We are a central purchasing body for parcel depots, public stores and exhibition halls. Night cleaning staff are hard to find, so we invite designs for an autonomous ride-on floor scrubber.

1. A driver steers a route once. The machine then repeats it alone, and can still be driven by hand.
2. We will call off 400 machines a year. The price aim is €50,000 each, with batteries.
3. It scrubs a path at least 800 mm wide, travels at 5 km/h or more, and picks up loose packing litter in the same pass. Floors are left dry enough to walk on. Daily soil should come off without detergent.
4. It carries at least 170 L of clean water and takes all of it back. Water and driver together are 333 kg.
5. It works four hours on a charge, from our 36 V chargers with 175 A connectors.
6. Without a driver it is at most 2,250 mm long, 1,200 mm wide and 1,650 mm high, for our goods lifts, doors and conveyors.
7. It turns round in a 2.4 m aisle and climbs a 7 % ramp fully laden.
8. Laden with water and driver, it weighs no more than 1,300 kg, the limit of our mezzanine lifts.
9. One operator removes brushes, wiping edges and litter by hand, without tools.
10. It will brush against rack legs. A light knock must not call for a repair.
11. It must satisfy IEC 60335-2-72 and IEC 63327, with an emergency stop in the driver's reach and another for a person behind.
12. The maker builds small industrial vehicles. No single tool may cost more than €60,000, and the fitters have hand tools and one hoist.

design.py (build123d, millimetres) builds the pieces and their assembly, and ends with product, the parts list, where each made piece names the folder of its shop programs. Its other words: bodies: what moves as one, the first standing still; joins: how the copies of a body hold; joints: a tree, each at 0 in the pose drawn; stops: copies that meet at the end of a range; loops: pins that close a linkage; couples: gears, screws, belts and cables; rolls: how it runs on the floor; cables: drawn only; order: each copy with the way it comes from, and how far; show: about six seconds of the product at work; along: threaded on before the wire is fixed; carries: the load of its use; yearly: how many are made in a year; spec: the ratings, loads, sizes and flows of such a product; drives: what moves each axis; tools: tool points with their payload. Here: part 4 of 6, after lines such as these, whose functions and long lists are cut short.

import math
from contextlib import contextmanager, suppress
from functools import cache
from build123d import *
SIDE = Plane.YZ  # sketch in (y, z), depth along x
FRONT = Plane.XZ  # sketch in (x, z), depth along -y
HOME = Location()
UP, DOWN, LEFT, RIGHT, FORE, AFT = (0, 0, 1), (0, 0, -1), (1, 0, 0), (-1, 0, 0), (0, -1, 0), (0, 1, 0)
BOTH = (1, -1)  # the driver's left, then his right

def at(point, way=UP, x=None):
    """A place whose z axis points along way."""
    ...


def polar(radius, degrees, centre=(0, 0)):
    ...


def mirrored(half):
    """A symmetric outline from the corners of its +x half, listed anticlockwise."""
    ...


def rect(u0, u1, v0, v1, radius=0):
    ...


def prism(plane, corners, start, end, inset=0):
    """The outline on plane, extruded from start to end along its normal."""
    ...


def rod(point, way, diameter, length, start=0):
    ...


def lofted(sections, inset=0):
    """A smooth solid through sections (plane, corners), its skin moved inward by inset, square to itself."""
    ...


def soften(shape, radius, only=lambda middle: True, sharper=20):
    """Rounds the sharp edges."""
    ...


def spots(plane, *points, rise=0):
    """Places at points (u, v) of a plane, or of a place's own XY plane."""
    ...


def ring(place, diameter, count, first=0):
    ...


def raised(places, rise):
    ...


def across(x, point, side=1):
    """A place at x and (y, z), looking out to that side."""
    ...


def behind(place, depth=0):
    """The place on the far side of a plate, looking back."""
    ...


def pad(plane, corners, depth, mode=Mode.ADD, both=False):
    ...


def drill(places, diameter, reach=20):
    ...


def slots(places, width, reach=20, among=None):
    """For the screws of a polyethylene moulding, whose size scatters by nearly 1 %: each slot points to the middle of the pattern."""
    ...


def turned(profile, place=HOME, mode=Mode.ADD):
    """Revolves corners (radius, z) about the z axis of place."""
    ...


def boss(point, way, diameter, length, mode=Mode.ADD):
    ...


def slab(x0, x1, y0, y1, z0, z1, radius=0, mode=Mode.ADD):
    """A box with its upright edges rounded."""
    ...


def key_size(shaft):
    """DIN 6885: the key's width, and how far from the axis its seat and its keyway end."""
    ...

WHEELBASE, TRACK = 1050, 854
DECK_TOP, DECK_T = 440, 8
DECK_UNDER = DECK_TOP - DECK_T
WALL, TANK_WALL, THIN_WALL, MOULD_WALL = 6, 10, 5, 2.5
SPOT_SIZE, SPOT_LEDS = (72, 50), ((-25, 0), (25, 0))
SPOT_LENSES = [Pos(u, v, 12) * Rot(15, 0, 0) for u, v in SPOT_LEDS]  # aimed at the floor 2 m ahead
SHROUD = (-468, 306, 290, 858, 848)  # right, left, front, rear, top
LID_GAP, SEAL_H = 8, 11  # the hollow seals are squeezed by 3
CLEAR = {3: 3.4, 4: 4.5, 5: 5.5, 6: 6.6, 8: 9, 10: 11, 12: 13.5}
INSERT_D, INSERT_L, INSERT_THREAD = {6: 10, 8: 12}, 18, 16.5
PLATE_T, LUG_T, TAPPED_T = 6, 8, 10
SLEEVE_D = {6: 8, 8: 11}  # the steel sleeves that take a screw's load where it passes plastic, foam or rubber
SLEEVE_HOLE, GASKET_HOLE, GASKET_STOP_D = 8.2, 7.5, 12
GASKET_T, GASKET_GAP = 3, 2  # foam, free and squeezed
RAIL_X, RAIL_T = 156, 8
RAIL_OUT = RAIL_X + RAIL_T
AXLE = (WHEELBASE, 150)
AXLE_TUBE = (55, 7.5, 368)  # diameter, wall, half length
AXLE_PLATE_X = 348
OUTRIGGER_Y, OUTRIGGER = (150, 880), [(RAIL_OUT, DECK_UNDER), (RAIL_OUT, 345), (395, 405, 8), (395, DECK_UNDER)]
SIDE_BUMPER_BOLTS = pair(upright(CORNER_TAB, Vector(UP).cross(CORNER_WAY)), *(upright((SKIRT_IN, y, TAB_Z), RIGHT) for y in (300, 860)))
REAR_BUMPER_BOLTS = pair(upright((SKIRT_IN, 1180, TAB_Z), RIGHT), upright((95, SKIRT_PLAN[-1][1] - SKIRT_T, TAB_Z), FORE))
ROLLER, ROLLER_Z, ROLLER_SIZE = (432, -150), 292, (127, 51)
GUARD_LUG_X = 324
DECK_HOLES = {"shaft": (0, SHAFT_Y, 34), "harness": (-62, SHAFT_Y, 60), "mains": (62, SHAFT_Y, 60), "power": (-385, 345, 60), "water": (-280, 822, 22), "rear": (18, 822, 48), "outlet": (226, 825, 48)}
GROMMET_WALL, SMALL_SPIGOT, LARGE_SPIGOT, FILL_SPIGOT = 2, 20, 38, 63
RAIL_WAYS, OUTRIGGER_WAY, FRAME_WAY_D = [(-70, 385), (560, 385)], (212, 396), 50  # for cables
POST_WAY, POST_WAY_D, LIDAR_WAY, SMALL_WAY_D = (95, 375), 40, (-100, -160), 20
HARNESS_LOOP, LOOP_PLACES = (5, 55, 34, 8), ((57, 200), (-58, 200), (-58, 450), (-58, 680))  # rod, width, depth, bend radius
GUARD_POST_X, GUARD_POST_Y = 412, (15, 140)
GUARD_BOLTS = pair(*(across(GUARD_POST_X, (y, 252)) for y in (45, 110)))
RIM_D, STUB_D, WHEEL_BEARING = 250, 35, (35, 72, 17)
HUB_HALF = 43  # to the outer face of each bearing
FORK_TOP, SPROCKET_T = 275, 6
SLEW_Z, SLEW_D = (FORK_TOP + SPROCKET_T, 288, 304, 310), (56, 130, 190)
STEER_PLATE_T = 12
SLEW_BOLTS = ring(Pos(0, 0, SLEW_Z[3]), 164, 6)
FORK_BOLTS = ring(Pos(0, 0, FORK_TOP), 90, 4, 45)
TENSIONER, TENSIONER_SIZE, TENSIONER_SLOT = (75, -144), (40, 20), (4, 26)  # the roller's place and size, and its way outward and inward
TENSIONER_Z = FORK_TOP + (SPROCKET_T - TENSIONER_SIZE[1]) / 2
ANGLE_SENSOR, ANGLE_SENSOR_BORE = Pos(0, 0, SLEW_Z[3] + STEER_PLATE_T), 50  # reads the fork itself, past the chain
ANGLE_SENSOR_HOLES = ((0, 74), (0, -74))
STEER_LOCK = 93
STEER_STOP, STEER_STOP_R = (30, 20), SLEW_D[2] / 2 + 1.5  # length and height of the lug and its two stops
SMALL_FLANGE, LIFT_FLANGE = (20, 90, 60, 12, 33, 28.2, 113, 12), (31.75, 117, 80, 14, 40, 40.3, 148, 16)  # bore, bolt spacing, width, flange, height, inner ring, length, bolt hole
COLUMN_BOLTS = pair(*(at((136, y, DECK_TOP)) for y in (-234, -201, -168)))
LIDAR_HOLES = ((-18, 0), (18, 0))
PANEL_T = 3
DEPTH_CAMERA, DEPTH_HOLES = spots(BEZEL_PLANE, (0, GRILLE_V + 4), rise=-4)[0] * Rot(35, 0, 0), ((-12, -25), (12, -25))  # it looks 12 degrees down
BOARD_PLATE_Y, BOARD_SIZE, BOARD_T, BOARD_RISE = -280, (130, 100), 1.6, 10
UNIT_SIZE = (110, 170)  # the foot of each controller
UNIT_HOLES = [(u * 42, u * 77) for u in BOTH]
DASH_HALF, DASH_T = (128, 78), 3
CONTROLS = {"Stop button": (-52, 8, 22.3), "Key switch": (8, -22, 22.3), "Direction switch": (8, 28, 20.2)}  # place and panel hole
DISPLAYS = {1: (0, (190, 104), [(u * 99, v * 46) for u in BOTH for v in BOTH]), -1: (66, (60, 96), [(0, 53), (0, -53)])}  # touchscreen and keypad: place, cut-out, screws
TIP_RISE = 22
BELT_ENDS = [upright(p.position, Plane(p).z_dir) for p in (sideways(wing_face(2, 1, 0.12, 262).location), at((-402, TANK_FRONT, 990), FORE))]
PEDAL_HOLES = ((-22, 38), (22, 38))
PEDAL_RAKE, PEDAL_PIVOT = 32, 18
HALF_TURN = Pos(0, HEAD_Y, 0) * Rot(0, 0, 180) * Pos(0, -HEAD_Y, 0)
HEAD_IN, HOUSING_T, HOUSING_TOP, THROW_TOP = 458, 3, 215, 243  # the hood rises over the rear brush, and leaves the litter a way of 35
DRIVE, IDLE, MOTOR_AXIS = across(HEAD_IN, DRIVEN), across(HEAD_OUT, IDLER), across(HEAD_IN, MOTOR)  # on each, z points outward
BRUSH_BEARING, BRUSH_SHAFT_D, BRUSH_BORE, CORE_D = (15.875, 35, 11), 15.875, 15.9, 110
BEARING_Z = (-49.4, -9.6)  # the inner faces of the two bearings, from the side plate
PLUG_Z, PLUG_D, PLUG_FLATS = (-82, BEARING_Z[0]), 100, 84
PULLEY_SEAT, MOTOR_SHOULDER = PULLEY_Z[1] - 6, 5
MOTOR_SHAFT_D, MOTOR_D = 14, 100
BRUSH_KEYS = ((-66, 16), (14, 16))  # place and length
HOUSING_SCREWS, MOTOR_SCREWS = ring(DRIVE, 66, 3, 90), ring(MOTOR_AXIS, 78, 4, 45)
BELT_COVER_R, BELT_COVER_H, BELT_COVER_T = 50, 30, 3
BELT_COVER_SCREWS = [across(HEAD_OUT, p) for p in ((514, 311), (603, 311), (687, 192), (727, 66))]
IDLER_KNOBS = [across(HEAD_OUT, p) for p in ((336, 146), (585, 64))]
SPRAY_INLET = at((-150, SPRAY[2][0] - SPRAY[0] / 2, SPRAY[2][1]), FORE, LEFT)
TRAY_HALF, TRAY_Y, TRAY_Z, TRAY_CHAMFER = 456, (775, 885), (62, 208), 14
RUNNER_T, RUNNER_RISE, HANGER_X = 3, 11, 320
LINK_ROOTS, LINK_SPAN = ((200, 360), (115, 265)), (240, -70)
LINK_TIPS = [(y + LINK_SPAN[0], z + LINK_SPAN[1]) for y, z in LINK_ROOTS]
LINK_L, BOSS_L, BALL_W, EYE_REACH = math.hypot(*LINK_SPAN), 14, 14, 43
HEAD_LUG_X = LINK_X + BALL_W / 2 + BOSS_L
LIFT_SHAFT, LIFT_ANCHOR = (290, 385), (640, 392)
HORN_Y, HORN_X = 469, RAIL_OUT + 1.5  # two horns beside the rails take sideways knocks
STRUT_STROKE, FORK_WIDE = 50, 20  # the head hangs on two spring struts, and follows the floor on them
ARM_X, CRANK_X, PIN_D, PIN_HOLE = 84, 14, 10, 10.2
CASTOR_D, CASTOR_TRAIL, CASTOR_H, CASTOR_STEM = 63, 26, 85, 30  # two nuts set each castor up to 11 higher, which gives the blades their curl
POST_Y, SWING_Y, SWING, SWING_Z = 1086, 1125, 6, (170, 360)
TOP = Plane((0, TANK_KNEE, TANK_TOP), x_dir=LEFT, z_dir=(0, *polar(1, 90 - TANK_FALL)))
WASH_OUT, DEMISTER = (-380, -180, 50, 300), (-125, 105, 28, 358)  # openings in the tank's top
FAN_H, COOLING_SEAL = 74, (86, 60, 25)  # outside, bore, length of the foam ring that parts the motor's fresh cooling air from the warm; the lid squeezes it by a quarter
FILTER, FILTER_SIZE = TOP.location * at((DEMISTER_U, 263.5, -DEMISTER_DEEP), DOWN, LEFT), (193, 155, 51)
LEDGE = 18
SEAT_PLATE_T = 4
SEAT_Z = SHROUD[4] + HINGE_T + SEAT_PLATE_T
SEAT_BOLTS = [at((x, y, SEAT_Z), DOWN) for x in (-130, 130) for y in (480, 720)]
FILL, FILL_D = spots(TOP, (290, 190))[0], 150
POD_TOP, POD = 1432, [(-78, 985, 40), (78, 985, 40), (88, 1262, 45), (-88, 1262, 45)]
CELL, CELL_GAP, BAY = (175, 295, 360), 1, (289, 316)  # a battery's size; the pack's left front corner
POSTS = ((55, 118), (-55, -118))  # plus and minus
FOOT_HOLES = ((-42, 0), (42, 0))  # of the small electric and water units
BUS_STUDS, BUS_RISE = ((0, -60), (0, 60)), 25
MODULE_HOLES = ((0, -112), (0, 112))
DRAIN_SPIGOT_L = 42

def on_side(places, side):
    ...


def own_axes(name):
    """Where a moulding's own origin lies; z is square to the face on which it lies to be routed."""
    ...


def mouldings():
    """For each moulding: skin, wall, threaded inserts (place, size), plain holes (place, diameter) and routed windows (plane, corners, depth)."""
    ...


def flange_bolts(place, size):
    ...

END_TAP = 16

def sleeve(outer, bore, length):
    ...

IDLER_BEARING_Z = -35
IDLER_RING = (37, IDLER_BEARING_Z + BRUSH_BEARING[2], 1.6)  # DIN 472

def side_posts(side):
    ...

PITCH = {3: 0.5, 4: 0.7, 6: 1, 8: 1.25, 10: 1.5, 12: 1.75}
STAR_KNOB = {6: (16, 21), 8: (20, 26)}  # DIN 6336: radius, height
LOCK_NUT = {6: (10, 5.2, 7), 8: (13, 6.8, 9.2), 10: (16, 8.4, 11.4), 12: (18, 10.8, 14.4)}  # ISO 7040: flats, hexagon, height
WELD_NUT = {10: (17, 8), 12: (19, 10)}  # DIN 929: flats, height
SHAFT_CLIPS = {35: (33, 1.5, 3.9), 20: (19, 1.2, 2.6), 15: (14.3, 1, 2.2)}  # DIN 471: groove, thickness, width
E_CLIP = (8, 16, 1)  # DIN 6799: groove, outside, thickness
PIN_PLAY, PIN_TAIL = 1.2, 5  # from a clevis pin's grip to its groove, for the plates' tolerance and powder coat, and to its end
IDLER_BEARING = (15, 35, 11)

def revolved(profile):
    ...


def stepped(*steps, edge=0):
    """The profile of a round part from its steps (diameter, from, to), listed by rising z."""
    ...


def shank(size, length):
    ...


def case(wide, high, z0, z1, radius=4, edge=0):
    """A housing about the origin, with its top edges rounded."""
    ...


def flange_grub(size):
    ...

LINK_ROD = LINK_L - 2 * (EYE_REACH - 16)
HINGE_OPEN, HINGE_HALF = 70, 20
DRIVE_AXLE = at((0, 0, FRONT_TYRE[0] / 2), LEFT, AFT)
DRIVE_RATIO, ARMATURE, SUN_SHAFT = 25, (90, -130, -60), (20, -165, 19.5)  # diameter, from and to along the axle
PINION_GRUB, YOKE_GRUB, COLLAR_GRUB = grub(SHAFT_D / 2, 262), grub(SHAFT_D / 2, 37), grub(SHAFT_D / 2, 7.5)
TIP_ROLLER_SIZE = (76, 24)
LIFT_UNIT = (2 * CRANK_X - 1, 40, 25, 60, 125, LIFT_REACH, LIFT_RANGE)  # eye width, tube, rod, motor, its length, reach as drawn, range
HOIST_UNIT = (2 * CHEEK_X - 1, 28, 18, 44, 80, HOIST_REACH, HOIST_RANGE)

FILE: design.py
def make_vacuum_fan_impeller():
    with BuildPart() as impeller:
        turned(stepped((12, -54, -40), (122, -40, -38), (12, -38, -20.1)))
        for k in range(9):
            pad(Plane.XY.offset(-54), [polar(r, 40 * k + turn) for r, turn in ((22, 0), (60, 32), (60, 34), (22, 5))], 14)
    return impeller.part


# ================================================================ bought electrics
PEDAL_AXLE = at((0, 0, PEDAL_PIVOT), LEFT, AFT)
PEDAL_TRAVEL = 16
UNIT_DEEP = 48
POST_TOP = CELL[2] + 20


def make_battery():
    wide, long, high = CELL
    with BuildPart() as battery:
        case(wide - 4, long - 4, 0, high - 30, 8)
        case(wide, long, high - 30, high, 8, 3)
        for v in (-75, 0, 75):
            boss((0, v, high), UP, 32, 12)
        for u, v in POSTS:
            turned(stepped((22, high, high + 8), (8, high + 8, POST_TOP)), Pos(u, v))
    return battery.part


def foot(high=34):
    case(104, high, 0, 4)
    drill(spots(HOME, *FOOT_HOLES), CLEAR[6])


def make_contactor():
    with BuildPart() as contactor:
        foot(56)
        case(60, 56, 4, 62, 6, 3)
        for u in (-16, 16):
            boss((u, 0, 62), UP, 8, 16)
    return contactor.part


def make_fuse():
    with BuildPart() as fuse:
        foot()
        case(64, 30, 4, 24, 3, 2)
        for u in (-22, 22):
            boss((u, 0, 24), UP, 8, 14)
    return fuse.part


def make_battery_plug():
    with BuildPart() as plug:
        foot(54)
        case(62, 54, 4, 29, 4, 3)
    return plug.part


def make_junction_box():
    with BuildPart() as box:
        foot(44)
        case(64, 44, 4, 90, 4, 3)
    return box.part


def make_alarm():
    with BuildPart() as alarm:
        foot()
        turned([(0, 4), (30, 4), (30, 36, 3), (22, 36), (8, 24), (0, 24)])
    return alarm.part


def make_insulator():
    with BuildPart() as insulator:
        turned([*shank(6, 6), (11, 0), (8, BUS_RISE / 2), (11, BUS_RISE), (3, BUS_RISE), (3, BUS_RISE - 12), (0, BUS_RISE - 12)])
    return insulator.part


@cache
def make_controller():
    """The finned case that the controllers, the converter and the computer have in common."""
    wide, high = UNIT_SIZE
    with BuildPart() as unit:
        case(wide, high, 0, 4, 5)
        case(wide, high - 34, 4, UNIT_DEEP - 8, 6, 3)
        for u in range(-40, 41, 16):
            slab(u - 1.5, u + 1.5, -58, 58, UNIT_DEEP - 8, UNIT_DEEP)
        for v in BOTH:
            slab(-24, 24, v * (high / 2 - 17), v * (high / 2 - 5), 14, 32)  # keyed sockets
        drill(spots(HOME, *UNIT_HOLES), CLEAR[6])
    return unit.part


def make_front_lidar():
    """Hangs on its back, with its scanning head below."""
    with BuildPart() as lidar:
        case(78, 44, 0, 64, 5, 4)
        turned([(0, 21), (29, 21), (26, 58, 6), (0, 58)], at((0, 0, 33), FORE))
        drill(spots(HOME, (-28, 0), (28, 0)), 6, 10)
    return lidar.part


def make_top_lidar():
    with BuildPart() as lidar:
        case(56, 56, 0, 26, 5, 2)
        turned([(0, 26), (25, 26), (22, 50, 5), (0, 50)])
        drill(spots(HOME, *LIDAR_HOLES), 4, 8)
    return lidar.part


def make_depth_camera():
    with BuildPart() as camera:
        case(40, 66, 0, 22, 5, 2)
        for v, lens in ((-12, 10), (4, 7), (20, 12)):
            boss((0, v, 20), UP, lens, 3, Mode.SUBTRACT)
        drill(spots(HOME, *DEPTH_HOLES), 4, 8)
    return camera.part


def barbs(hole_radius, panel, length):
    """Two sprung catches that snap behind a panel."""
    for hand in BOTH:
        pad(FRONT, [(hand * (hole_radius - 1), -panel), (hand * (hole_radius + 0.6), -panel), (hand * (hole_radius - 1), -panel - length)], 2, both=True)


def make_front_camera():
    with BuildPart() as camera:
        turned([(0, -PANEL_T - 5), (7.85, -PANEL_T - 5), (7.85, 0), (12, 0), (11, 7, 1.5), (6, 7), (5, 5), (0, 5.5)])
        barbs(8, PANEL_T, 5)
    return camera.part


def make_tip_camera():
    """Its eyeball is set to look 30 degrees down."""
    ball = Pos(0, 0, TIP_RISE - 3)
    with BuildPart() as camera:
        turned([*shank(SMALL_SPIGOT, 16), (16, 0), (16, 4), (11, 4), (11, TIP_RISE - 3), (0, TIP_RISE - 3)])
        turned([(0, -10), (10, -10, 9.9), (10, 10, 9.9), (0, 10)], ball)
        turned(rect(0, 5, 7, 11), ball * Rot(30, 0, 0), Mode.SUBTRACT)
    return camera.part


def make_turn_signal():
    return revolved([*shank(SMALL_SPIGOT, 14), (13, 0), (13, 2), (9, 3), (7, 7, 3), (0, 8)])


HEADLIGHT_L = 86


def make_headlight():
    with BuildPart() as lamp:
        case(68, 64, 0, HEADLIGHT_L, 12)
        drill([Pos(0, 19)], 6, 14)
    return lamp.part


def make_headlight_lens():
    with BuildPart() as lens:
        case(64, 60, HEADLIGHT_L, HEADLIGHT_L + 4, 10)
        for u in BOTH:
            for v in BOTH:
                turned(stepped((24, HEADLIGHT_L + 4, HEADLIGHT_L + 10), edge=5), Pos(14 * u, 13 * v))
    return lens.part


def make_blue_spot():
    with BuildPart() as lamp:
        with BuildSketch():
            Ellipse(SPOT_SIZE[0] - 3, SPOT_SIZE[1] - 3)
        extrude(amount=6)
        fillet(lamp.edges().group_by(Axis.Z)[-1], 3)
        for seat in SPOT_LENSES:
            turned(rect(0, 20, -12, 0), seat)
        slab(-50, 50, -25, 25, -10, 0, mode=Mode.SUBTRACT)
        for led in SPOT_LEDS:
            boss(led, DOWN, LARGE_SPIGOT, 42)
    return lamp.part


def make_blue_spot_lens():
    return revolved(stepped((40, 0, 8), edge=7))


def switch_body(*head):
    """The 22 mm neck and contact block of a panel switch, under its head."""
    return revolved(stepped((19, -42, -14), (22, -14, 0), *head, edge=1.5))


def make_stop_button():
    return switch_body((40, 0, 2), (29, 2, 14))


def make_stop_button_head():
    return revolved([(0, 14), (11, 14), (11, 21), (20, 23), (20, 33, 5), (0, 36)])


def make_start_button():
    return switch_body((29, 0, 8), (22, 8, 13))


def make_key_switch():
    with BuildPart() as switch:
        add(switch_body((29, 0, 10)))
        pad(SIDE, [(-4, 9), (4, 9), (12, 18, 4), (12, 36, 8), (-12, 36, 8), (-12, 18, 4)], 1.2, both=True)
    return switch.part


def make_direction_switch():
    with BuildPart() as switch:
        hole = CONTROLS["Direction switch"][2]
        turned(stepped((hole - 0.4, -20, 0), (23.5, 0, 2)))
        barbs(hole / 2, DASH_T, 9)
        pad(SIDE, [(-8, 1), (8, 1), (8, 7), (0, 4), (-8, 4)], 6, both=True)
    return switch.part


def make_beacon():
    return revolved(stepped((30, -14, 0), (84, 0, 10), edge=3))


def make_beacon_lens():
    ribs = [(39 - k / 2 - k % 2, 10 + 3 * k) for k in range(9)]
    return revolved([(0, 10), *ribs, (34, 1475 - POD_TOP, 5), (0, 1475 - POD_TOP)])

def display(side):
    _, (wide, high), holes = DISPLAYS[side]
    case(wide + (22 if side > 0 else 12), 116, 0, 4, 6, 1.5)
    case(wide - 1, high - 1, -24, 0)
    drill(spots(HOME, *holes), CLEAR[3])


def make_touchscreen():
    with BuildPart() as screen:
        display(1)
        slab(-86, 86, -48, 48, 3, 4, 2, Mode.SUBTRACT)
    return screen.part


def make_keypad():
    with BuildPart() as keypad:
        display(-1)
        for u in (-14, 14):
            for v in (-30, 0, 30):
                boss((u, v, 4), UP, 20, 1.5)
    return keypad.part


def make_pedal_base():
    with BuildPart() as base:
        slab(-34, 34, -150, 52, 0, 4, 6)
        for hand in BOTH:
            pad(SIDE.offset(hand * 29), [(-18, 4), (18, 4), (8, PEDAL_PIVOT + 9, 7), (-8, PEDAL_PIVOT + 9, 7)], 4, both=True)
        add(rod(PEDAL_AXLE.position, LEFT, 8, 30, -30))
        boss((0, -90, 4), UP, 22, PEDAL_PIVOT - 4 + 79 * math.tan(math.radians(PEDAL_RAKE - PEDAL_TRAVEL)))  # stop, over the spring
        drill(spots(HOME, *PEDAL_HOLES), CLEAR[6])
    return base.part


def make_pedal():
    tread = Plane(PEDAL_AXLE.position, x_dir=LEFT, z_dir=(0, *polar(1, 90 - PEDAL_RAKE)))
    with BuildPart() as pedal:
        pad(tread, [(-24, 0), (-24, -24), (-40, -40, 6), (-40, -200, 12), (40, -200, 12), (40, -40, 6), (24, -24), (24, 0)], 8)
        for v in range(-185, -50, 16):
            pad(tread.offset(8), rect(-32, 32, v - 3, v + 3), 2)
        add(rod(tread.origin, LEFT, 20, 24.5, -24.5))
        drill([PEDAL_AXLE], 8.1, 30)
    return pedal.part


def make_level_switch():
    with BuildPart() as switch:
        turned(stepped((17, -70, -34), (10, -34, -16), (SMALL_SPIGOT, -16, 0), (30, 0, 4), (12, 4, 16)))
    return switch.part


# ================================================================ bought water parts, seat and belt
def make_solution_valve():
    with BuildPart() as valve:
        foot(40)
        case(44, 36, 4, 44, 4)
        case(36, 32, 44, 84, 6, 3)
        add(rod((0, 0, 30), LEFT, 12, 34, -34))
        drill([at((0, 0, 30), LEFT)], 7, 40)
    return valve.part


def make_solution_pump():
    with BuildPart() as pump:
        foot(44)
        case(60, 44, 4, 50, 6)
        turned(stepped((42, 50, 140), edge=5))
        add(rod((0, 0, 36), LEFT, 12, 34, -34))
        drill([at((0, 0, 36), LEFT)], 7, 40)
    return pump.part


def make_cartridge():
    with BuildPart() as cartridge:
        foot(44)
        turned(stepped((44, 4, 40), (46, 40, 230), (30, 230, 250), (12, 250, 266)))
    return cartridge.part


def make_treatment_module():
    with BuildPart() as module:
        case(130, 250, 0, 4, 8)
        case(130, 196, 4, 46, 10, 6)
        for u in (-30, 25):
            boss((u, -98, 30), FORE, 12, 16)
        slots(spots(HOME, *MODULE_HOLES), CLEAR[6])
    return module.part


def tank_elbow(spigot, hose, rise):
    """Its spigot passes a tank's wall; the hose leaves along -y."""
    with BuildPart() as elbow:
        for outer, inner, mode in ((spigot, hose, Mode.ADD), (spigot - 8, hose - 5, Mode.SUBTRACT)):
            add([rod((0, 0, 0), UP, outer, rise + inner / 2 + 2, -18), rod((0, 0, rise), FORE, inner, spigot / 2 + 24)], mode=mode)
        boss((0, 0, rise + hose / 2), UP, spigot, 3)
        turned(rect(spigot / 2, spigot / 2 + 7, 1, 5))
    return elbow.part


HOSE_RISE, OUTLET_RISE = 34, 28


def make_hose_elbow():
    return tank_elbow(LARGE_SPIGOT, 37.6, HOSE_RISE)


def make_outlet_elbow():
    return tank_elbow(SMALL_SPIGOT, 12, OUTLET_RISE)


def make_drain_spigot():
    r = LARGE_SPIGOT / 2
    return revolved([(r - 4, -TANK_WALL), (r, -TANK_WALL), (r, 0.5), (r + 4, 0.5), (r + 4, 5), (r - 0.5, 5), (r - 0.5, 30), (r + 0.5, 30), (r - 1, DRAIN_SPIGOT_L), (r - 4, DRAIN_SPIGOT_L)])


STRAINER_PORT_Z = 22


def make_strainer():
    """Hangs under the deck, where a hand reaches its cock and unscrews its bowl."""
    with BuildPart() as strainer:
        foot(44)
        case(60, 44, 4, 38, 6)
        turned(stepped((50, 38, 48), (44, 48, 100), edge=10))
        add(rod((0, 0, STRAINER_PORT_Z), LEFT, 12, 34, -34))
        drill([at((0, 0, STRAINER_PORT_Z), LEFT)], 7, 40)
        boss((18, 22, STRAINER_PORT_Z), AFT, 12, 6)
        slab(14, 22, 28, 33, 8, 52, 2)
    return strainer.part


def make_drain_cap():
    with BuildPart() as cap:
        slab(-15, 15, -70, 12, 1, 5, 5)
        boss((0, 0, 0), UP, 16, 2)
        turned(stepped((LARGE_SPIGOT, 0, 36), (54, 36, 52), edge=4), at((0, -76, 31), AFT))
        slab(-10, 10, -68, -46, 4, 16)
        drill([HOME], CLEAR[6], 8)
    return cap.part


def make_spray_nipple():
    return revolved([(3, -2), (4, -2), (4, 0), (6, 0), (6, 6), (4.5, 6), (5.2, 12), (4.5, 20), (3, 20)])


def make_cooling_seal():
    """As it is before it is squeezed."""
    return sleeve(*COOLING_SEAL)


def make_lid_seal():
    """Pushed on the rim of the wash-out opening, and squeezed by the lid; its ledge carries the basket."""
    u0, u1, v0, v1 = WASH_OUT
    rim = lambda g: rect(u0 - g, u1 + g, v0 - g, v1 + g, 25 + g)
    with BuildPart() as seal:
        for grow, z0, z1, mode in ((14, 0, SEAL_H, Mode.ADD), (0.4, -LEDGE - 4, 0, Mode.ADD), (-3, -LEDGE, SEAL_H, Mode.SUBTRACT), (-14, -40, 0, Mode.SUBTRACT)):
            pad(TOP.offset(z0), rim(grow), z1 - z0, mode)
    return seal.part


def make_fill_seal():
    r = FILL_D / 2
    return revolved([(r - 3, -14), (r + 0.4, -14), (r + 0.4, 0), (r + 14, 0), (r + 14, SEAL_H, 2), (r - 3, SEAL_H, 2)])


def make_panel_filter():
    wide, high, deep = FILTER_SIZE
    with BuildPart() as panel:
        case(wide + 0.8, high + 0.8, 2 - deep, 0, 10)  # its rubber rim grips the opening
        case(wide + 8, high + 8, 0, 2, 12)
        for u in range(-80, 81, 16):  # pleats
            pad(FRONT, [(u - 7, 2), (u, -36), (u + 7, 2)], high / 2 - 10, Mode.SUBTRACT, both=True)
    return panel.part


def make_seat():
    back = [(Plane.XY.offset(z), mirrored([(0, front + 16, 400), (half, front, 30), (half, rear, 22)])) for z, half, front, rear in ((900, 215, 712, 802), (1100, 232, 738, 822), (1290, 215, 772, 832))]
    with BuildPart() as seat:
        add(soften(prism(Plane.XY, mirrored([(240, 408, 70), (225, 796, 40)]), SEAT_Z, 945), 28, lambda p: p.Z > 940))
        rest = soften(lofted(back) & prism(FRONT, mirrored([(260, 905), (260, 1150, 60), (190, 1282, 90)]), -900, -600), 18, lambda p: p.Z > 1000)
        panel = mirrored([(135, 1110, 35), (115, 1240, 45)])
        add(rest - (prism(FRONT, panel, -800, -700) - prism(FRONT, panel, -800, -700, 6) - Pos(0, 4) * rest))
        for x in (-120, -40, 40, 120):  # seams
            add(rod((x, 440, 946), AFT, 8, 250), mode=Mode.SUBTRACT)
        drill(SEAT_BOLTS, 8, 18)
    return seat.part


BELT_DROP = 42


def make_belt_anchor():
    with BuildPart() as anchor:
        slab(-16, 16, -BELT_DROP, 12, 0, 4, 5)
        slab(-16, 16, -BELT_DROP - 28, -BELT_DROP + 28, 0, 22, 5)
        drill([HOME], CLEAR[6])
    return anchor.part


def make_belt_webbing():
    with BuildPart() as webbing:
        add(lofted([(Plane(end * Pos(0, -BELT_DROP, 22) * Rot(0, turn, 0)), rect(-0.6, 0.6, -24, 24)) for end, turn in zip(BELT_ENDS, (0, 180))]))
    return webbing.part


# ================================================================ parts list
TEAL, GREY, RED, YELLOW = "#1e6b7c plastic", "#72757b plastic", "#c0281e plastic", "#e8b818 plastic"
BLACK, FRAME, ZINC = "black plastic", "black paint", "zinc steel"
PIECES = {}


def made(material, finish, *names):
    for name in names:
        PIECES[name] = {"folder": name.lower().replace(" ", "_"), "material": material, "finish": finish}


def bought(description, *parts):
    """Each part is (name, material, finish, grams), and then its threads."""
    for name, material, finish, grams, *threads in parts:
        PIECES[name] = {"bought": description, "material": material, "finish": finish, "grams": grams} | ({"threads": threads} if threads else {})


def numbers(vector):
    return [round(value, 4) + 0 for value in Vector(vector)]


def thread(size, depth, place=HOME, male=False, pitch=None):
    return {"male": male, "d": size, "pitch": pitch or PITCH[size], "from": numbers(place.position), "to": numbers((place * Pos(0, 0, -depth)).position)}


def tapped(size, depth, places):
    return [thread(size, depth, place) for place in places]


made("HDPE", TEAL, "Nose", "Left wing", "Right wing", "Left fender", "Right fender", "Solution tank", "Recovery tank", "Seat shroud")
made("HDPE", GREY, "Front bumper", "Left bumper", "Right bumper", "Rear bumper", "Recovery lid", "Solution lid")
made("HDPE", BLACK, "Demister", "Debris tray", "Battery tray")
made("ABS", BLACK, "Belt cover")
made("ABS", "#26282b plastic", "Sensor bezel", "Left tip cover", "Right tip cover", "Badge")
made("ABS", GREY, "Pod")
made("ABS", TEAL, "Fill cover", "Hinge tab")
made("PP", YELLOW, "Debris basket")
made("mild steel S235", FRAME, "Deck", "Rail", "Front tie", "Steering plate", "Axle plate", "Axle tube", "Outrigger", "Bumper tab", "Guard hanger", "Guard lug", "Actuator lug", "Squeegee post")
made("mild steel S235", FRAME, "Pivot lug", "Link boss", "Roller arm", "Tank cheek", "Foot guard", "Battery fence", "Battery guard", "Power panel", "Steering stop", "Stop bar", "Harness loop", "Floor hatch", "Nose post", "Fan plate", "Exhaust tube", "Seat plate")
made("mild steel S235", FRAME, "Column base", "Column side", "Motor plate", "Motor stay", "Bearing plate", "Sensor plate", "Camera plate", "Board plate", "Column top")
made("mild steel S235", FRAME, "Guard band", "Guard top", "Guard post", "Rear guard", "Guard gusset", "Lift shaft", "Lift crank", "Torque arm")
made("mild steel S235", FRAME, "Head housing", "Left head side", "Right head side", "Head lug", "Lift lug", "Guide horn", "Blade post", "Tray hanger", "Tray runner", "Tray catch", "Idler plate", "Left blade carrier", "Right blade carrier")
made("mild steel S235", FRAME, "Swing tube", "Swing cheek", "Trailing link", "Squeegee carrier", "Carrier lug", "Squeegee top", "Rear strip", "Front strip", "Spout")
made("steel DC01", FRAME, "Brow", "Lidar hood", "Sensor panel", "Column cover", "Screen panel", "Switch panel", "Skirt retainer")
made("steel DC01", "#e0551c paint", "Grille")
made("steel DC01", TEAL.replace("plastic", "paint"), "Service door")
made("mild steel S235", ZINC, "Bearing spacer", "Wheel spacer", "Tensioner spacer", "Centring bush", "Steering lug")
made("structural steel S355", ZINC, "Steering sprocket")
made("structural steel S355", FRAME, "Stub axle")
made("steel C45", ZINC, "Lower steering shaft", "Upper steering shaft", "Swing pin", "Brush shaft", "Motor pulley", "Idler stub")
made("aluminium 6061-T6", "aluminium", "Bearing housing", "Brush pulley", "Drive plug")
made("acetal (POM)", BLACK, "Idler hub")
made("cast iron", "#72757b paint", "Wheel centre")
made("stainless steel 304", "stainless steel", "Spray tube", "Tray screen", "Side band", "Rear band", "Front band")
made("copper", "copper", "Busbar")
made("rubber NR", "#b5342a rubber", "Side blade", "Rear blade", "Front blade")
made("rubber EPDM", "black rubber", "Guard skirt", "Tray lip", "Static strap")
made("foam", "black rubber", "Tank gasket", "Fan gasket", "Belt gasket")
made("FR4", "green plastic", "Machine board")

for name, standard in {"Tapping screw": "TAPPING 4.2x13", "E clip": f"DIN6799 {E_CLIP[0]}", "Jam nut": "ISO4035 M10", **{f"Lock nut M{size}": f"ISO7040 M{size}" for size in LOCK_NUT}, "Wheel washer": "ISO7089 M12", "Link rod": f"ROD M10x{LINK_ROD:.0f}"}.items():
    PIECES[name] = {"bought": standard}
for size in INSERT_D:
    bought(f"knurled blind brass heat-set insert M{size} x {INSERT_L} for polyethylene", (f"Insert M{size}", "brass", "brass", size, thread(size, INSERT_THREAD)))
for size, (floor, thickness, _) in SHAFT_CLIPS.items():
    bought(f"shaft circlip DIN 471 {size} x {thickness}, groove {floor} x {thickness + 0.1:.1f}", (f"Shaft circlip {size}", "spring steel", "blackened steel", round(size**2 / 300, 1)))
for width, length in ((6, 36), (6, 20), (5, 16)):
    bought(f"round-ended parallel key {width} x {width} x {length}, DIN 6885", (f"Key {width}x{length}", "steel C45", "steel", round(width**2 * length / 135)))
for size, (_, height) in WELD_NUT.items():
    bought(f"hexagon weld nut M{size}, DIN 929, unplated", (f"Weld nut M{size}", "steel", FRAME, size**3 // 100, thread(size, height, Pos(0, 0, height))))
for size, length in ((6, 12), (8, 16)):
    bought(f"star knob {2 * STAR_KNOB[size][0]} with M{size} x {length} stud, DIN 6336", (f"Star knob M{size}x{length}", "PA6-GF30", YELLOW, size**2 // 2, thread(size, length, male=True)))
for grip in (18, FORK_WIDE, 44, 53):
    bought(f"headed pivot pin {PIN_D} h11 x {grip + PIN_TAIL} with a groove for an E-clip, zinc-plated", (f"Clevis pin {grip}", "steel", ZINC, round(9 + grip * 0.55)))
for name, size, description, grams in (("Wheel bearing", WHEEL_BEARING, "6207-2RS", 290), ("Brush bearing", BRUSH_BEARING, "6202-10-2RS", 44), ("Idler bearing", IDLER_BEARING, "6202-2RS C3", 45)):
    bought(f"sealed ball bearing {description}, {size[0]} x {size[1]} x {size[2]}", (f"{name} inner ring", "bearing steel 100Cr6", "steel", round(grams * 0.35)), (f"{name} outer ring", "bearing steel 100Cr6", "steel", round(grams * 0.65)))
for name, size, description, grams in (("Steering bearing", SMALL_FLANGE, "UCFL204", 460), ("Lift bearing", LIFT_FLANGE, "UCFL206-20", 900)):
    grub_thread = thread(6, (size[5] - size[0]) / 2, flange_grub(size) * Pos(0, 0, (size[5] - size[0]) / 2))
    bought(f"two-bolt flange ball bearing {description}, bore {size[0]}", (f"{name} housing", "cast iron", "#30343a paint", round(grams * 0.84)), (f"{name} inner ring", "bearing steel 100Cr6", "steel", round(grams * 0.16), grub_thread))
for name, unit, rating, grams in (("Head actuator", LIFT_UNIT, "2200 N, 15 mm/s, 6 A", 3200), ("Squeegee actuator", HOIST_UNIT, "500 N, 15 mm/s, 2 A", 1100)):
    bought(f"self-locking electric linear actuator 36 V, {rating}, stroke {unit[-1][1] - unit[-1][0]}, with end switches and potentiometer", (name, "aluminium and steel", FRAME, grams * 0.8), (f"{name} rod", "stainless steel", "chrome", grams * 0.2))
for name, size, grams in (("Corner roller", ROLLER_SIZE, 720), ("Tip roller", TIP_ROLLER_SIZE, 130), ("Chain roller", TENSIONER_SIZE, 60)):
    bought(f"guide roller {size[0]} x {size[1]} with ball bearings and spacer sleeve", (name, "polyurethane on polypropylene", "#83868b plastic", grams), (f"{name} sleeve", "steel", ZINC, grams // 6))
for spigot in (SMALL_SPIGOT, LARGE_SPIGOT, FILL_SPIGOT):
    bought(f"tank seal bush {spigot} x {spigot + 2 * GROMMET_WALL} x 10", (f"Seal bush {spigot}", "rubber EPDM", "black rubber", spigot // 10))
bought("bore circlip DIN 472 35 x 1.5, groove 37 x 1.6", ("Bore circlip", "spring steel", "blackened steel", 3.3))
bought("washer DIN 440 M6, 22 x 2", ("End washer", "steel", ZINC, 5.4))
bought("brass board standoff M3 x 10 with stud", ("Standoff", "brass", "brass", 2.2, thread(3, 6, male=True), thread(3, 6, Pos(0, 0, BOARD_RISE))))
bought("flanged plain bush 20 x 23 x 21.5, flange 30, plastic", ("Swing bush", "bearing plastic", "#c9c39a plastic", 4))
bought("rod end bearing with M10 female shank, bore 10", ("Rod end", "steel", ZINC, 55, thread(10, 20, at((EYE_REACH, 0, 0), LEFT))), ("Rod end ball", "bearing steel", "chrome", 17))
bought("knurled hinge pin 8 x 160", ("Hinge pin", "stainless steel 304", "stainless steel", 63))
bought("push-on retaining washer 8 x 15", ("Push on washer", "spring steel", ZINC, 0.4))
bought("upright wing grip with M10 x 16 stud", ("Clamp lever", "PA6-GF30", YELLOW, 70, thread(10, 16, male=True)))
bought("buffer 20 x 4 with M4 stud", ("Seat pad", "polyurethane on steel", BLACK, 5, thread(4, SEAT_PLATE_T, male=True)))
bought("wing knob 52 with M6 x 16 stud", ("Fill latch", "PA6-GF30", BLACK, 16, thread(6, 16, male=True)))
bought(f"strap hinge with a catch that holds 20 N m at its stop of {HINGE_OPEN} degrees, and a 4 mm steel hand bolt that locks it there", ("Hinge strap", "zinc", "#26282b paint", 115), ("Hinge leaf", "zinc", "#26282b paint", 60))
bought(f"strap hinge with a catch that holds 40 N m at its stop of {HINGE_OPEN} degrees, and a 4 mm steel hand bolt that locks it there", ("Seat hinge strap", "steel", "#26282b paint", 125), ("Seat hinge leaf", "steel", "#26282b paint", 70))
bought("solid polyurethane tread 300 x 102, cast and bonded on the wheel centre by a tyre maker", ("Rear tyre", "polyurethane", "#55585c plastic", 2600))
bought("press-on solid polyurethane tyre 250 x 90 on a steel band", ("Drive tyre", "polyurethane on steel", "#55585c plastic", 3100))
bought(f"wheel drive 36 V 1.1 kW 3200 rpm dc motor of 3.3 N m with planetary gearbox {DRIVE_RATIO}:1, encoder and spring brake", ("Wheel drive housing", "cast iron and copper", FRAME, 23200, *tapped(12, 17, FORK_BOLTS)), ("Wheel drive rotor", "steel and copper", "steel", 3800), ("Wheel drive hub", "cast iron", "#30343a paint", 7000))
bought("sealed four-point slewing bearing 56 x 190 x 29", ("Slewing inner ring", "bearing steel", "steel", 1800), ("Slewing outer ring", "bearing steel", "steel", 2500, *tapped(10, 22, SLEW_BOLTS)))
bought("sprocket 08B-1, 13 teeth, bore 20, keyway 6", ("Steering pinion", "steel C45", "steel", 190, thread(6, 8, PINION_GRUB * Pos(0, 0, 8))))
bought("roller chain 08B-1, simplex, 70 pitches", ("Steering chain", "steel", "steel", 620))
bought(f"sealed hollow-shaft absolute angle sensor 12 V 1 W, bore {ANGLE_SENSOR_BORE}, CAN", ("Angle sensor", "aluminium", "#30343a paint", 260), ("Angle sensor hub", "stainless steel", "steel", 120))
bought("hollow-shaft power-steering gear motor 36 V 150 W, 30 N m at 33 rpm, back-drivable, with encoder", ("Steering motor", "aluminium and steel", FRAME, 4300), ("Steering motor output", "steel", "steel", 550))
bought("universal joint DIN 808, 40 x 96, bores 20 with keyways", ("Joint yoke", "steel", "blackened steel", 230, thread(6, 10, YOKE_GRUB * Pos(0, 0, 10))), ("Joint cross", "steel", "steel", 50))
bought("shaft collar 20 x 41 x 15", ("Shaft collar", "steel", ZINC, 115, thread(6, 10, COLLAR_GRUB * Pos(0, 0, 10))))
bought("shaft bellows 20 x 58", ("Bellows", "rubber EPDM", "black rubber", 30))
bought("three-spoke steering wheel 356, steel hub of bore 16 with keyway", ("Steering wheel", "PP", BLACK, 1100))
bought("steering wheel cap 72", ("Steering wheel cap", "PP", BLACK, 30))
bought("swivel castor 63 x 22 with M10 x 30 stem, 50 kg", ("Castor stem", "steel", ZINC, 100, thread(10, CASTOR_STEM, Pos(0, 0, CASTOR_STEM), male=True)), ("Castor fork", "steel", ZINC, 190), ("Castor wheel", "polyurethane on polypropylene", "#83868b plastic", 80))
bought("brush motor 36 V dc, 0.75 kW, 1750 rpm, 22 A, 4.1 N m", ("Brush motor", "steel and copper", FRAME, 8430, *tapped(6, 14, ring(HOME, 78, 4, 45))), ("Brush motor rotor", "steel", "steel", 70, thread(6, END_TAP - 0.5, Pos(0, 0, PULLEY_SEAT - 0.5))))
bought("ribbed stretch belt 7 PJ, ISO 9982", ("Ribbed belt", "rubber EPDM", "black rubber", 35))
bought(f"preloaded compression spring strut with fork ends 10, stroke {STRUT_STROKE}, 60 to 220 N, with both end stops", ("Spring strut", "steel", FRAME, 380), ("Spring strut rod", "stainless steel", "chrome", 140))
bought("cylindrical scrub brush 205 x 910, polypropylene bristles", ("Brush", "PP", "#1d1e20 plastic", 5500))
bought("tangential bypass vacuum fan motor 36 V 600 W 14000 rpm, 145 mm, discharge horn 38, with its own cooling fan", ("Vacuum fan", "steel and copper", "#8d9094 paint", 3000), ("Vacuum fan impeller", "aluminium", "aluminium", 100))
bought("flooded lead-acid battery 6 V 360 Ah, six in series", ("Battery", "lead in polypropylene", "#7a2a24 plastic", 42800))
bought("sealed main contactor 200 A, coil 12 V 7 W", ("Contactor", "copper and PA6", BLACK, 480))
for name, amps in (("Main fuse", 150), ("Scrub fuse", 125), ("Control fuse", 10)):
    bought(f"covered fuse holder with {amps} A fuse", (name, "copper and PA6", BLACK, 140))
bought("keyed battery connector 175 A, both halves", ("Battery plug", "copper and PC", "#83868b plastic", 320))
bought("sealed harness junction box with keyed sockets", ("Junction box", "PA6", BLACK, 220))
bought("reversing alarm 12 V 3 W", ("Alarm", "PA6", BLACK, 150))
bought("busbar insulator M6 x 25", ("Insulator", "polyester", RED, 25, thread(6, 6, male=True), thread(6, 11, Pos(0, 0, BUS_RISE))))
bought("traction and steering motor controller 36 V 150 A, CAN, enable input", ("Traction controller", "aluminium", "#30343a paint", 1300))
bought("scrub controller 36 V 150 A, CAN, enable input, seven outputs: brushes 2 x 60 A, fan 45 A, actuators 2 x 10 A reversing, pump and module 2 x 5 A", ("Scrub controller", "aluminium", "#30343a paint", 1200))
bought("dc converter 36 V to 12 V, 200 W, with remote on/off input and low-voltage cut-off", ("Converter", "aluminium", "aluminium", 900))
bought("navigation computer 12 V 40 W, CAN, USB, Ethernet", ("Computer", "aluminium", "aluminium", 1100))
bought("planar lidar scanner 12 V 4 W, 270 degrees", ("Front lidar", "aluminium and PC", BLACK, 250, *tapped(6, 10, spots(behind(HOME), (-28, 0), (28, 0)))))
bought("slanted lidar scanner 12 V 4 W", ("Top lidar", "aluminium and PC", BLACK, 180, *tapped(4, 8, spots(behind(HOME), *LIDAR_HOLES))))
bought("depth camera 5 V 2 W, USB", ("Depth camera", "aluminium", "#3a3d42 paint", 90, *tapped(4, 8, spots(behind(HOME), *DEPTH_HOLES))))
bought("snap-in marker camera 5 V 1 W, USB", ("Front camera", "PC", BLACK, 15))
bought("grommet-mount eyeball side depth camera 5 V 2 W, USB", ("Tip camera", "PC", BLACK, 40))
bought("grommet-mount LED turn signal 12 V 1 W", ("Turn signal", "PC", "#a9814a plastic", 12))
bought("LED headlight 12 V 12 W", ("Headlight", "aluminium", FRAME, 320, thread(6, 14, behind(Pos(0, 19)))), ("Headlight lens", "PC", "white plastic", 30))
bought("grommet-mount twin LED blue spot lamp 12 V 6 W, optics 15 degrees down", ("Blue spot", "aluminium and PC", "#14309c plastic", 330), ("Blue spot lens", "PC", "#58b8ff plastic", 10))
NECK = thread(22, 14, male=True, pitch=1.5)
bought("emergency stop mushroom switch 22 mm with yellow collar, 2 NC, 36 V 10 A", ("Stop button", "PA6", YELLOW, 42, NECK), ("Stop button head", "PA6", RED, 14))
bought("push button 22 mm, blue, 1 NO", ("Start button", "PA6", "#1f5fd0 plastic", 35, NECK))
bought("key switch 22 mm, 36 V 10 A", ("Key switch", "zinc", "chrome", 70, NECK))
bought("snap-in round rocker switch 20 mm for panels to 3 mm, on-off-on", ("Direction switch", "PA6", BLACK, 8))
bought("panel nut M22 x 1.5", ("Panel nut", "PA6", BLACK, 3, thread(22, 6, Pos(0, 0, 6), pitch=1.5)))
bought("panel nut M30 x 1.5", ("Beacon nut", "PA6", BLACK, 5, thread(30, 6, Pos(0, 0, 6), pitch=1.5)))
bought("amber LED beacon 12 V 5 W, M30 stud", ("Beacon", "PC", BLACK, 90, thread(30, 14, male=True, pitch=1.5)), ("Beacon lens", "PC", "#e89410 plastic", 60))
bought("touchscreen 7 inch, 12 V 6 W", ("Touchscreen", "glass and PC", "#121417 plastic", 480))
bought("CAN keypad with six keys, 12 V 1 W", ("Keypad", "PC", "#3a3d42 plastic", 130))
bought("foot pedal with return spring and two Hall tracks, 5 V", ("Pedal base", "aluminium", FRAME, 420), ("Pedal", "PA6-GF30", BLACK, 200))
bought("grommet-mount float level switch 12 V", ("Level switch", "PP", "white plastic", 25))
bought("solenoid water valve 12 V 8 W", ("Solution valve", "PA6", BLACK, 260))
bought("diaphragm water pump 36 V 40 W, 4 L/min", ("Solution pump", "PA6 and steel", BLACK, 900))
bought("water conditioning cartridge with its head", ("Cartridge", "PP", "white plastic", 520))
bought("electrolytic water treatment module 36 V 100 W", ("Treatment module", "PP", "white plastic", 1900))
bought("tank elbow 38", ("Hose elbow", "PP", BLACK, 70))
bought("weld-in polyethylene tank elbow 20 to 12", ("Outlet elbow", "HDPE", BLACK, 20))
bought("spin-weld polyethylene hose spigot 38", ("Drain spigot", "HDPE", BLACK, 25))
bought("line strainer 80 mesh with screw-off bowl and shut-off cock, hose 12", ("Strainer", "PP", "white plastic", 160))
bought("drain hose cap 38 with holder", ("Drain cap", "PP", YELLOW, 110))
bought("weld-on hose nipple 9.5", ("Spray nipple", "stainless steel 304", "stainless steel", 9))
bought("soft polyurethane foam tube {} x {}, cut to {}".format(*COOLING_SEAL), ("Cooling seal", "foam", "black rubber", 3))
bought("push-on tank rim seal with hollow bulb and ledge, 200 x 250", ("Lid seal", "rubber EPDM", "black rubber", 150))
bought("push-on tank rim seal with hollow bulb, round 150", ("Fill seal", "rubber EPDM", "black rubber", 60))
bought("panel air filter 193 x 155 x 51 with push-in seal", ("Panel filter", "polyester in rubber EPDM", "#e6e2d2 plastic", 260))
bought(f"spacer washer 6.4 x {GASKET_STOP_D} x {GASKET_GAP}", ("Gasket stop", "stainless steel 304", "stainless steel", 1.3))
bought("operator seat with seat switch", ("Seat", "steel pan with vinyl upholstery", "#202124 plastic", 9500, *tapped(8, 18, SEAT_BOLTS)))
bought("retractable barrier belt 48 mm", ("Belt anchor", "PA6", BLACK, 160), ("Belt webbing", "polyester webbing", "#d9a916 plastic", 55))
for name in ("E clip", "Bore circlip", "Push on washer", *(f"Shaft circlip {size}" for size in SHAFT_CLIPS)):
    PIECES[name]["flexible"] = True


# ================================================================ assembly, written in the order of the work
PLACES, BODIES, STEPS = {}, {"chassis": []}, [[]]
JOINS, JOINTS, LOOPS, COUPLES, STOPS, DRIVES, WHEELS = [], [], [], [], [], [], []
SIDES = ((1, "left"), (-1, "right"))
TURN_ROUND = Rot(0, 0, 180)


def copy_of(piece, place, body):
    PLACES.setdefault(piece, []).append(place)
    name = f"{piece}-{len(PLACES[piece])}"
    BODIES.setdefault(body, []).append(name)
    return name


def step(names, place, way):
    """way is a travel along the place's z axis, one move, a list of moves outward, or how a band is laid in place."""
    if isinstance(way, str):
        STEPS[-1].append({"put": names, "in_place": way})
    else:
        moves = [Plane(place).z_dir * way] if isinstance(way, int | float) else way if isinstance(way, list) else [way]
        STEPS[-1].append({"put": names, "path": [numbers(move) for move in moves]})


def fit(piece, place=HOME, way=100, body="chassis", **joins):
    """Puts in one copy; each keyword names a join and the copy, or copies, that it is made to."""
    name = copy_of(piece, place, body)
    step([name], place, way)
    for kind, others in joins.items():
        JOINS.extend([name, other, kind] for other in ([others] if isinstance(others, str) else others))
    return name


def fit_unit(place, way, *parts):
    """Puts in the parts (piece, body) of one bought unit together; a third entry shifts a part from the unit's place."""
    names = [copy_of(piece, place * shift[0] if shift else place, body) for piece, body, *shift in parts]
    step(names, place, way)
    return names


def fit_all(piece, places, way, body="chassis", then=()):
    """Copies that don't touch each other; those that come the same way share a step. then: further moves outward."""
    names, ways = [copy_of(piece, place, body) for place in places], {}
    for name, place in zip(names, places):
        ways.setdefault(tuple(numbers(Plane(place).z_dir)), (place, []))[1].append(name)
    for place, batch in ways.values():
        step(batch, place, [Plane(place).z_dir * way, *then] if then else way)
    return names


@contextmanager
def group(name, way, place=HOME):
    """What is built aside, and then put in as one."""
    STEPS.append([])
    yield
    steps = STEPS.pop()
    STEPS[-1].append({"group": name, "steps": steps})
    step([f"@{name}"], place, way)


def bolts(size, length, places, stack, body="chassis", then=()):
    name = f"Flange bolt M{size}x{length}"
    bought(f"serrated hex flange bolt M{size} x {length}, class {10.9 if size == 12 else 8.8}, zinc plated, DIN 6921", (name, "steel", ZINC, round(size**2 * (length + 2.6 * size) / 162), thread(size, length, male=True)))
    return fit_all(name, raised(places, stack), length + 2, body, then)


def screws(size, length, places, stack, body="chassis", then=(), lock="thread lock"):
    """Near ABS and PC, which thread lock cracks, a nylon patch locks them; under a lock nut and on the busbars they are plain."""
    name = f"Button screw M{size}x{length}" + (f", {lock}" if lock else "")
    PIECES[name] = {"bought": f"ISO7380 M{size}x{length}", "finish": ZINC if size == 6 else "blackened steel"}
    return fit_all(name, raised(places, stack), length + 5, body, then)


def thumb_screws(length, places, stack, body="chassis"):
    name = f"Low thumb screw M6x{length}"
    bought(f"knurled thumb screw M6 x {length}, DIN 653, with nylon locking patch", (name, "stainless steel 304", "stainless steel", 20, thread(6, length, male=True)))
    fit_all(name, raised(places, stack), length + 5, body)


def sleeves(size, length, places, body="chassis", then=()):
    name = f"Screw sleeve M{size}x{length}"
    bought(f"compression limiter {size + 0.4} x {SLEEVE_D[size]} x {length}", (name, "stainless steel 304", "stainless steel", round(size**2 * length / 250, 1)))
    return fit_all(name, places, length + 5, body, then)


def cover_screws(places, body="chassis", then=(), seat=MOULD_WALL):
    """Through an ABS cover into inserts."""
    sleeves(6, seat, places, body, then)
    screws(6, 16, places, seat, body, then, lock="nylon patch")


def weld_nuts(size, places, plate):
    JOINS.extend([plate, nut, "weld"] for nut in fit_all(f"Weld nut M{size}", places, 15))


def grommet(hole, place, wall, then=()):
    name = f"Cable grommet {hole}"
    bought(f"push-in cable grommet for a {hole} hole", (name, "rubber EPDM", "black rubber", hole // 9))
    JOINS.append([fit_all(name, [place], 15, then=then)[0], wall, "press"])


def set_screw(length, place, body, then=()):
    name = f"Set screw M6x{length}, thread lock"
    PIECES[name] = {"bought": f"ISO4026 M6x{length}"}
    fit_all(name, raised([place], length), 25, body, then)


def key(axis, shaft, z, length, body):
    width, floor, _ = key_size(shaft)
    fit(f"Key {width}x{length}", axis * Pos(floor, 0, z), Plane(axis).x_dir * 20, body)


def clevis_pin(place, grip, body, turn=0, then=()):
    """It lies in the middle of its end play."""
    place *= Pos(0, 0, PIN_PLAY / 2) * Rot(0, 0, turn)
    pin = fit_all(f"Clevis pin {grip}", [place], grip + 12, body, then)[0]
    fit("E clip", place * Pos(0, 0, -grip - PIN_PLAY - E_CLIP[2]), Plane(place).x_dir * -25, body)
    return pin


def bearing(name, place, way, inner, outer):
    return fit_unit(place, way, (f"{name} inner ring", inner), (f"{name} outer ring", outer))


def with_inserts(name, body="chassis"):
    shell = fit(name, own_axes(name).location, (0, 0, 100), body)
    for size in INSERT_D:
        places = [place for place, thread_size in mouldings()[name][2] if thread_size == size]
        JOINS.extend([insert, shell, "press"] for insert in fit_all(f"Insert M{size}", places, 25, body))
    return shell


def in_bush(spigot, place, wall):
    return fit(f"Seal bush {spigot}", place, 15, press=wall)


def deck_grommet(name, top, plate):
    x, y, hole = DECK_HOLES[name]
    grommet(hole, Pos(x, y, top), plate)


def pivot(place):
    return {"at": numbers(place.position), "axis": numbers(Plane(place).z_dir)}


def hinge(body, on, place, name=None, **more):
    JOINTS.append({"name": name or body, "type": "hinge", "on": on, "moves": body, **pivot(place), **more})


def slide(name, body, on, place, travel, **more):
    JOINTS.append({"name": name, "type": "slide", "on": on, "moves": body, **pivot(place), "range": list(travel), **more})


def loop(first, second, place):
    LOOPS.append({"between": [first, second], **pivot(place)})


def drive(joint, by, rated, peak, speed, brake=False):
    DRIVES.append({"joint": joint, "by": by, "rated": rated, "peak": peak, "speed": speed, "brake": brake})


def either(x, thickness):
    """Places for a flat piece from x outward, on both sides."""
    return Pos(x, 0, 0), Pos(-x - thickness, 0, 0)

def weld_chassis():
    below = (0, 0, -400)
    deck = fit("Deck")
    rails = [fit("Rail", place, below, weld=deck) for place in either(RAIL_X, RAIL_T)]
    fit("Front tie", way=below, weld=[deck, *rails])
    weld_nuts(10, [behind(place, DECK_T) for place in COLUMN_BOLTS], deck)
    JOINS.extend([deck, hanger, "weld"] for hanger in fit_all("Harness loop", [Pos(x, y, DECK_UNDER) for x, y in LOOP_PLACES], -50))
    steering = fit("Steering plate", way=below, weld=rails)
    for hand in BOTH:
        fit("Steering stop", Rot(0, 0, hand * STEER_LOCK) * Pos(-hand * STEER_STOP[0], STEER_STOP_R, SLEW_Z[3] - STEER_STOP[1]), -50, weld=steering)
    post = fit("Squeegee post", way=below, weld=[deck, *rails])
    plates = [fit("Axle plate", place, below, weld=deck) for place in either(AXLE_PLATE_X, LUG_T)]
    tube = fit("Axle tube", across(0, AXLE), 800, weld=rails + plates)
    for (side, _), rail in zip(SIDES, rails):
        turn = HOME if side > 0 else TURN_ROUND
        fit("Stub axle", across(AXLE_TUBE[2], AXLE, side), weld=tube)
        fit("Roller arm", Pos(0, ROLLER[1]) * turn, below, weld=deck)
        for y in OUTRIGGER_Y:
            fit("Outrigger", Pos(0, y) * turn, below, weld=[deck, rail])
        for root in LINK_ROOTS:
            fit("Link boss", across(RAIL_OUT, root, side), 30, weld=rail)
        weld_nuts(12, flange_bolts(across(RAIL_OUT, LIFT_SHAFT, side), LIFT_FLANGE), rail)
        hanger = fit("Guard hanger", either(GUARD_POST_X - LUG_T, LUG_T)[side < 0], below, weld=deck)
        weld_nuts(12, [behind(place, LUG_T) for place in on_side(GUARD_BOLTS, side)], hanger)
    for piece, x, thickness in (("Guard lug", GUARD_LUG_X, TAPPED_T), ("Actuator lug", CRANK_X, LUG_T)):
        for place in either(x, thickness):
            fit(piece, place, below, weld=deck)
    for place in SIDE_BUMPER_BOLTS + REAR_BUMPER_BOLTS:
        fit("Bumper tab", place, (0, 0, -60), weld=deck)
    for z in (SWING_Z[0] - LUG_T, SWING_Z[1]):
        fit("Pivot lug", Pos(0, 0, z), (0, 100, 0), weld=post)
    for piece in ("Tank cheek", "Foot guard", "Battery fence", "Power panel"):
        fit(piece, weld=deck)
    fit("Battery guard", weld=[deck, "Power panel-1"])
    tray_stop = at((125, 800, DECK_TOP), FORE, LEFT)
    for place in [tray_stop] + [Pos(x, SHROUD[3] - 13, DECK_TOP) for x in (-370, -100, 130)]:  # the seat shroud stands on the last three
        fit("Stop bar", place, (0, 0, 50), weld=deck)
    for name in ("power", "water", "rear", "outlet"):
        deck_grommet(name, DECK_TOP, deck)
    for side, way in ((-1, RAIL_WAYS[0]), (-1, RAIL_WAYS[1]), (1, RAIL_WAYS[1])):
        grommet(FRAME_WAY_D, across(-RAIL_X, way, -side), rails[side < 0])
    grommet(FRAME_WAY_D, at((-OUTRIGGER_WAY[0], OUTRIGGER_Y[0] - PLATE_T / 2, OUTRIGGER_WAY[1]), FORE), "Outrigger-3")
    grommet(POST_WAY_D, at((POST_WAY[0], POST_Y, POST_WAY[1]), AFT), post)
    grommet(SMALL_WAY_D, Pos(*LIDAR_WAY, SLEW_Z[3] + STEER_PLATE_T), steering)


def fit_wheels():
    width = WHEEL_BEARING[2]
    for side, hand in SIDES:
        wheel, axle = f"{hand} rear wheel", across(TRACK / 2, AXLE, side)
        with group(wheel, 150, axle):
            centre = fit("Wheel centre", axle, body=wheel)
            WHEELS.append([wheel, fit("Rear tyre", axle, 130, wheel, glue=centre)])
            for z, way in ((-HUB_HALF, -40), (HUB_HALF - width, 40)):
                JOINS.append([bearing("Wheel bearing", axle * Pos(0, 0, z), way, "chassis", wheel)[1], centre, "press"])
                if z < 0:
                    fit("Wheel spacer", axle * Pos(0, 0, z + width), 90)
        fit("Shaft circlip 35", axle * Pos(0, 0, HUB_HALF + 0.1), 30)
        hinge(wheel, "chassis", across(side * TRACK / 2, AXLE))
    with group("slewing bearing", -320):
        race = fit_unit(HOME, 100, ("Slewing inner ring", "fork"), ("Slewing outer ring", "chassis"))[0]
        bush = fit("Centring bush", body="fork", press=race)
    bolts(10, 30, SLEW_BOLTS, STEER_PLATE_T)
    with group("sprocket", -300):
        sprocket = fit("Steering sprocket", body="fork")
        lug = fit("Steering lug", Pos(0, STEER_STOP_R, SLEW_Z[0]), 30, "fork", weld=sprocket)
    STOPS.extend({"joint": "steering", "at": hand * STEER_LOCK, "between": [lug, f"Steering stop-{k}"]} for k, hand in enumerate(BOTH, 1))
    with group("wheel drive", -300):
        housing, rotor, hub = fit_unit(HOME, 100, ("Wheel drive housing", "fork"), ("Wheel drive rotor", "traction rotor", DRIVE_AXLE), ("Wheel drive hub", "drive wheel", DRIVE_AXLE))
        WHEELS.append(["traction", fit("Drive tyre", DRIVE_AXLE, 130, "drive wheel", press=hub)])
    bolts(12, 45, FORK_BOLTS, SLEW_Z[2] - FORK_TOP, "fork")
    JOINS.append([fit_unit(ANGLE_SENSOR, 200, ("Angle sensor", "chassis"), ("Angle sensor hub", "fork"))[1], bush, "press"])
    screws(6, 12, spots(ANGLE_SENSOR, *ANGLE_SENSOR_HOLES), 3)
    roller = Pos(*TENSIONER, TENSIONER_Z)
    bolts(10, 70, [Pos(*TENSIONER, SLEW_Z[3])], STEER_PLATE_T, then=[(0, 0, 15), (-30, 74, 0), (0, 0, 150)])
    fit("Tensioner spacer", roller * Pos(0, 0, TENSIONER_SIZE[1] + 3), -70)
    fit_unit(roller, -60, ("Chain roller", "chain roller"), ("Chain roller sleeve", "chassis"))
    fit("Lock nut M10", behind(roller, 3), 30)
    hinge("chain roller", "chassis", roller)
    hinge("fork", "chassis", Pos(0, 0, FORK_TOP), "steering", range=[-STEER_LOCK, STEER_LOCK])
    hinge("drive wheel", "fork", DRIVE_AXLE, "traction")
    hinge("traction rotor", "fork", DRIVE_AXLE)
    COUPLES.append({"follows": "traction rotor", "drive": "traction", "ratio": -DRIVE_RATIO, "between": [rotor, hub], "unit": True})
    drive("traction", [housing, rotor], 81, 240, 768, brake=True)


def end_screw(place, body):
    fit("End washer", place, 20, body)
    screws(6, 12, [place], 2, body)


def fit_brush_drive(turn, name):
    brush, rotor = f"{name} brush", f"{name} brush rotor"
    axis, motor_axis, idle = turn * DRIVE, turn * MOTOR_AXIS, turn * IDLE
    moved = lambda places: [turn * place for place in places]
    along = lambda z: axis * Pos(0, 0, z)
    with group(f"{name} spindle", -60, axis):
        fit("Bearing housing", axis, body="head")
        fit("Bore circlip", along(BEARING_Z[0] - 1.5), -20, "head")
        bearing("Brush bearing", along(BEARING_Z[0]), 80, brush, "head")
        fit("Bearing spacer", along(BEARING_Z[0] + BRUSH_BEARING[2]), 70, brush)
        bearing("Brush bearing", along(BEARING_Z[1]), 40, brush, "head")
        fit("Bore circlip", along(BEARING_Z[1] + BRUSH_BEARING[2]), 20, "head")
        fit("Brush shaft", axis, 120, brush)
        for seat in BRUSH_KEYS:
            key(axis, BRUSH_SHAFT_D, *seat, brush)
        fit("Drive plug", axis, -60, brush)
        end_screw(behind(along(PLUG_Z[0])), brush)
    screws(6, 16, moved(HOUSING_SCREWS), PLATE_T, "head")
    motor = fit_unit(motor_axis, [Plane(motor_axis).z_dir * -30, (0, 0, 150)], ("Brush motor", "head"), ("Brush motor rotor", rotor))
    screws(6, 16, moved(MOTOR_SCREWS), PLATE_T, "head")
    key(motor_axis, MOTOR_SHAFT_D, *BRUSH_KEYS[1], rotor)
    pulleys = []
    for piece, place, body in (("Motor pulley", motor_axis, rotor), ("Brush pulley", axis, brush)):
        pulleys.append(fit(piece, place, 50, body))
        end_screw(place * Pos(0, 0, PULLEY_SEAT), body)
    belt = fit("Ribbed belt", turn, "wound", "head")
    fit("Belt gasket", turn, Plane(axis).z_dir * 50, "head")
    fit("Belt cover", turn * Pos(GASKET_GAP, 0), Plane(axis).z_dir * 50, "head")
    sleeves(6, GASKET_GAP + BELT_COVER_T, moved(BELT_COVER_SCREWS), "head")
    screws(6, 12, moved(BELT_COVER_SCREWS), GASKET_GAP + BELT_COVER_T, "head", lock="nylon patch")
    hinge(brush, "head", axis)
    hinge(rotor, "head", motor_axis)
    COUPLES.append({"follows": rotor, "drive": brush, "between": pulleys, "belt": belt})
    drive(brush, motor, 11, 28, 3000)  # the controller holds it at 500 rpm, of the 645 that the belt gives
    fit("Brush", axis, -950, brush)
    far = HALF_TURN * idle
    with group(f"{name} idler", 70, far):
        hub = fit("Idler hub", far, body=brush)
        inner, outer = bearing("Idler bearing", far * Pos(0, 0, IDLER_BEARING_Z), 50, "head", brush)
        fit("Bore circlip", far * Pos(0, 0, IDLER_RING[1]), 40, brush)
        fit("Idler stub", far, 60, "head", press=inner)
        JOINS.append([outer, hub, "press"])
        fit("Shaft circlip 15", far * Pos(0, 0, IDLER_BEARING_Z - 1), -20, "head")
        fit("Idler plate", HALF_TURN * turn, Plane(far).z_dir * 30, "head")
        bolts(8, 20, [far], PLATE_T, "head")
    fit_all("Star knob M6x12", raised([HALF_TURN * place for place in moved(IDLER_KNOBS)], PLATE_T), 30, "head")


def build_head():
    housing = fit("Head housing", body="head")
    tube = fit("Spray tube", way=(0, -50, 0), body="head", weld=housing)  # with 309L filler; it is masked when the head is coated
    fit("Spray nipple", SPRAY_INLET, 30, "head", weld=tube)
    for (side, hand), turn in zip(SIDES, (HOME, HALF_TURN)):
        plate = fit(f"{hand.title()} head side", turn, (side * 60, 0, 0), "head", weld=[housing, tube])
        for place in side_posts(side):
            fit("Blade post", place, 20, "head", weld=plate)
        fit("Guide horn", Pos(0, HORN_Y + LUG_T / 2) * Rot(0, 0, 90 - 90 * side), body="head", weld=housing)
    runner = fit("Tray runner", way=(0, 150, 0), body="head", weld=plate)
    fit("Tray catch", Pos(HEAD_IN, sum(TRAY_Y) / 2, TRAY_Z[0]), 30, "head", weld=runner)
    for (side, _), lug_place, lift_place, hanger_place in zip(SIDES, either(HEAD_LUG_X, LUG_T), either(ARM_X, LUG_T), either(HANGER_X, LUG_T)):
        lug = fit("Head lug", lug_place, body="head", weld=housing)
        for tip in LINK_TIPS:
            fit("Link boss", across(-HEAD_LUG_X, tip, -side), 30, "head", weld=lug)
        fit("Lift lug", lift_place, (0, -60, 0), "head", weld=housing)
        fit("Tray hanger", hanger_place, (0, 250, 0), "head", weld=[housing, runner])
    fit_brush_drive(HOME, "rear")
    fit_brush_drive(HALF_TURN, "front")


def fit_actuator(name, unit, anchor, pin, way, on, moves, rating, floating):
    case_body, rod_body = name.lower(), f"{name.lower()} rod"
    place = at((0, *anchor), Vector(0, *pin) - Vector(0, *anchor), LEFT)
    parts = fit_unit(place, way, (name, case_body), (f"{name} rod", rod_body))
    hinge(case_body, on, across(0, anchor))
    joint = f"{name.split()[0].lower()} lift"
    slide(joint, rod_body, case_body, behind(place), unit[-1], after={floating: 0})
    loop(rod_body, moves, across(0, pin))
    drive(joint, parts, rating, rating * 1.5, 15, brake=True)
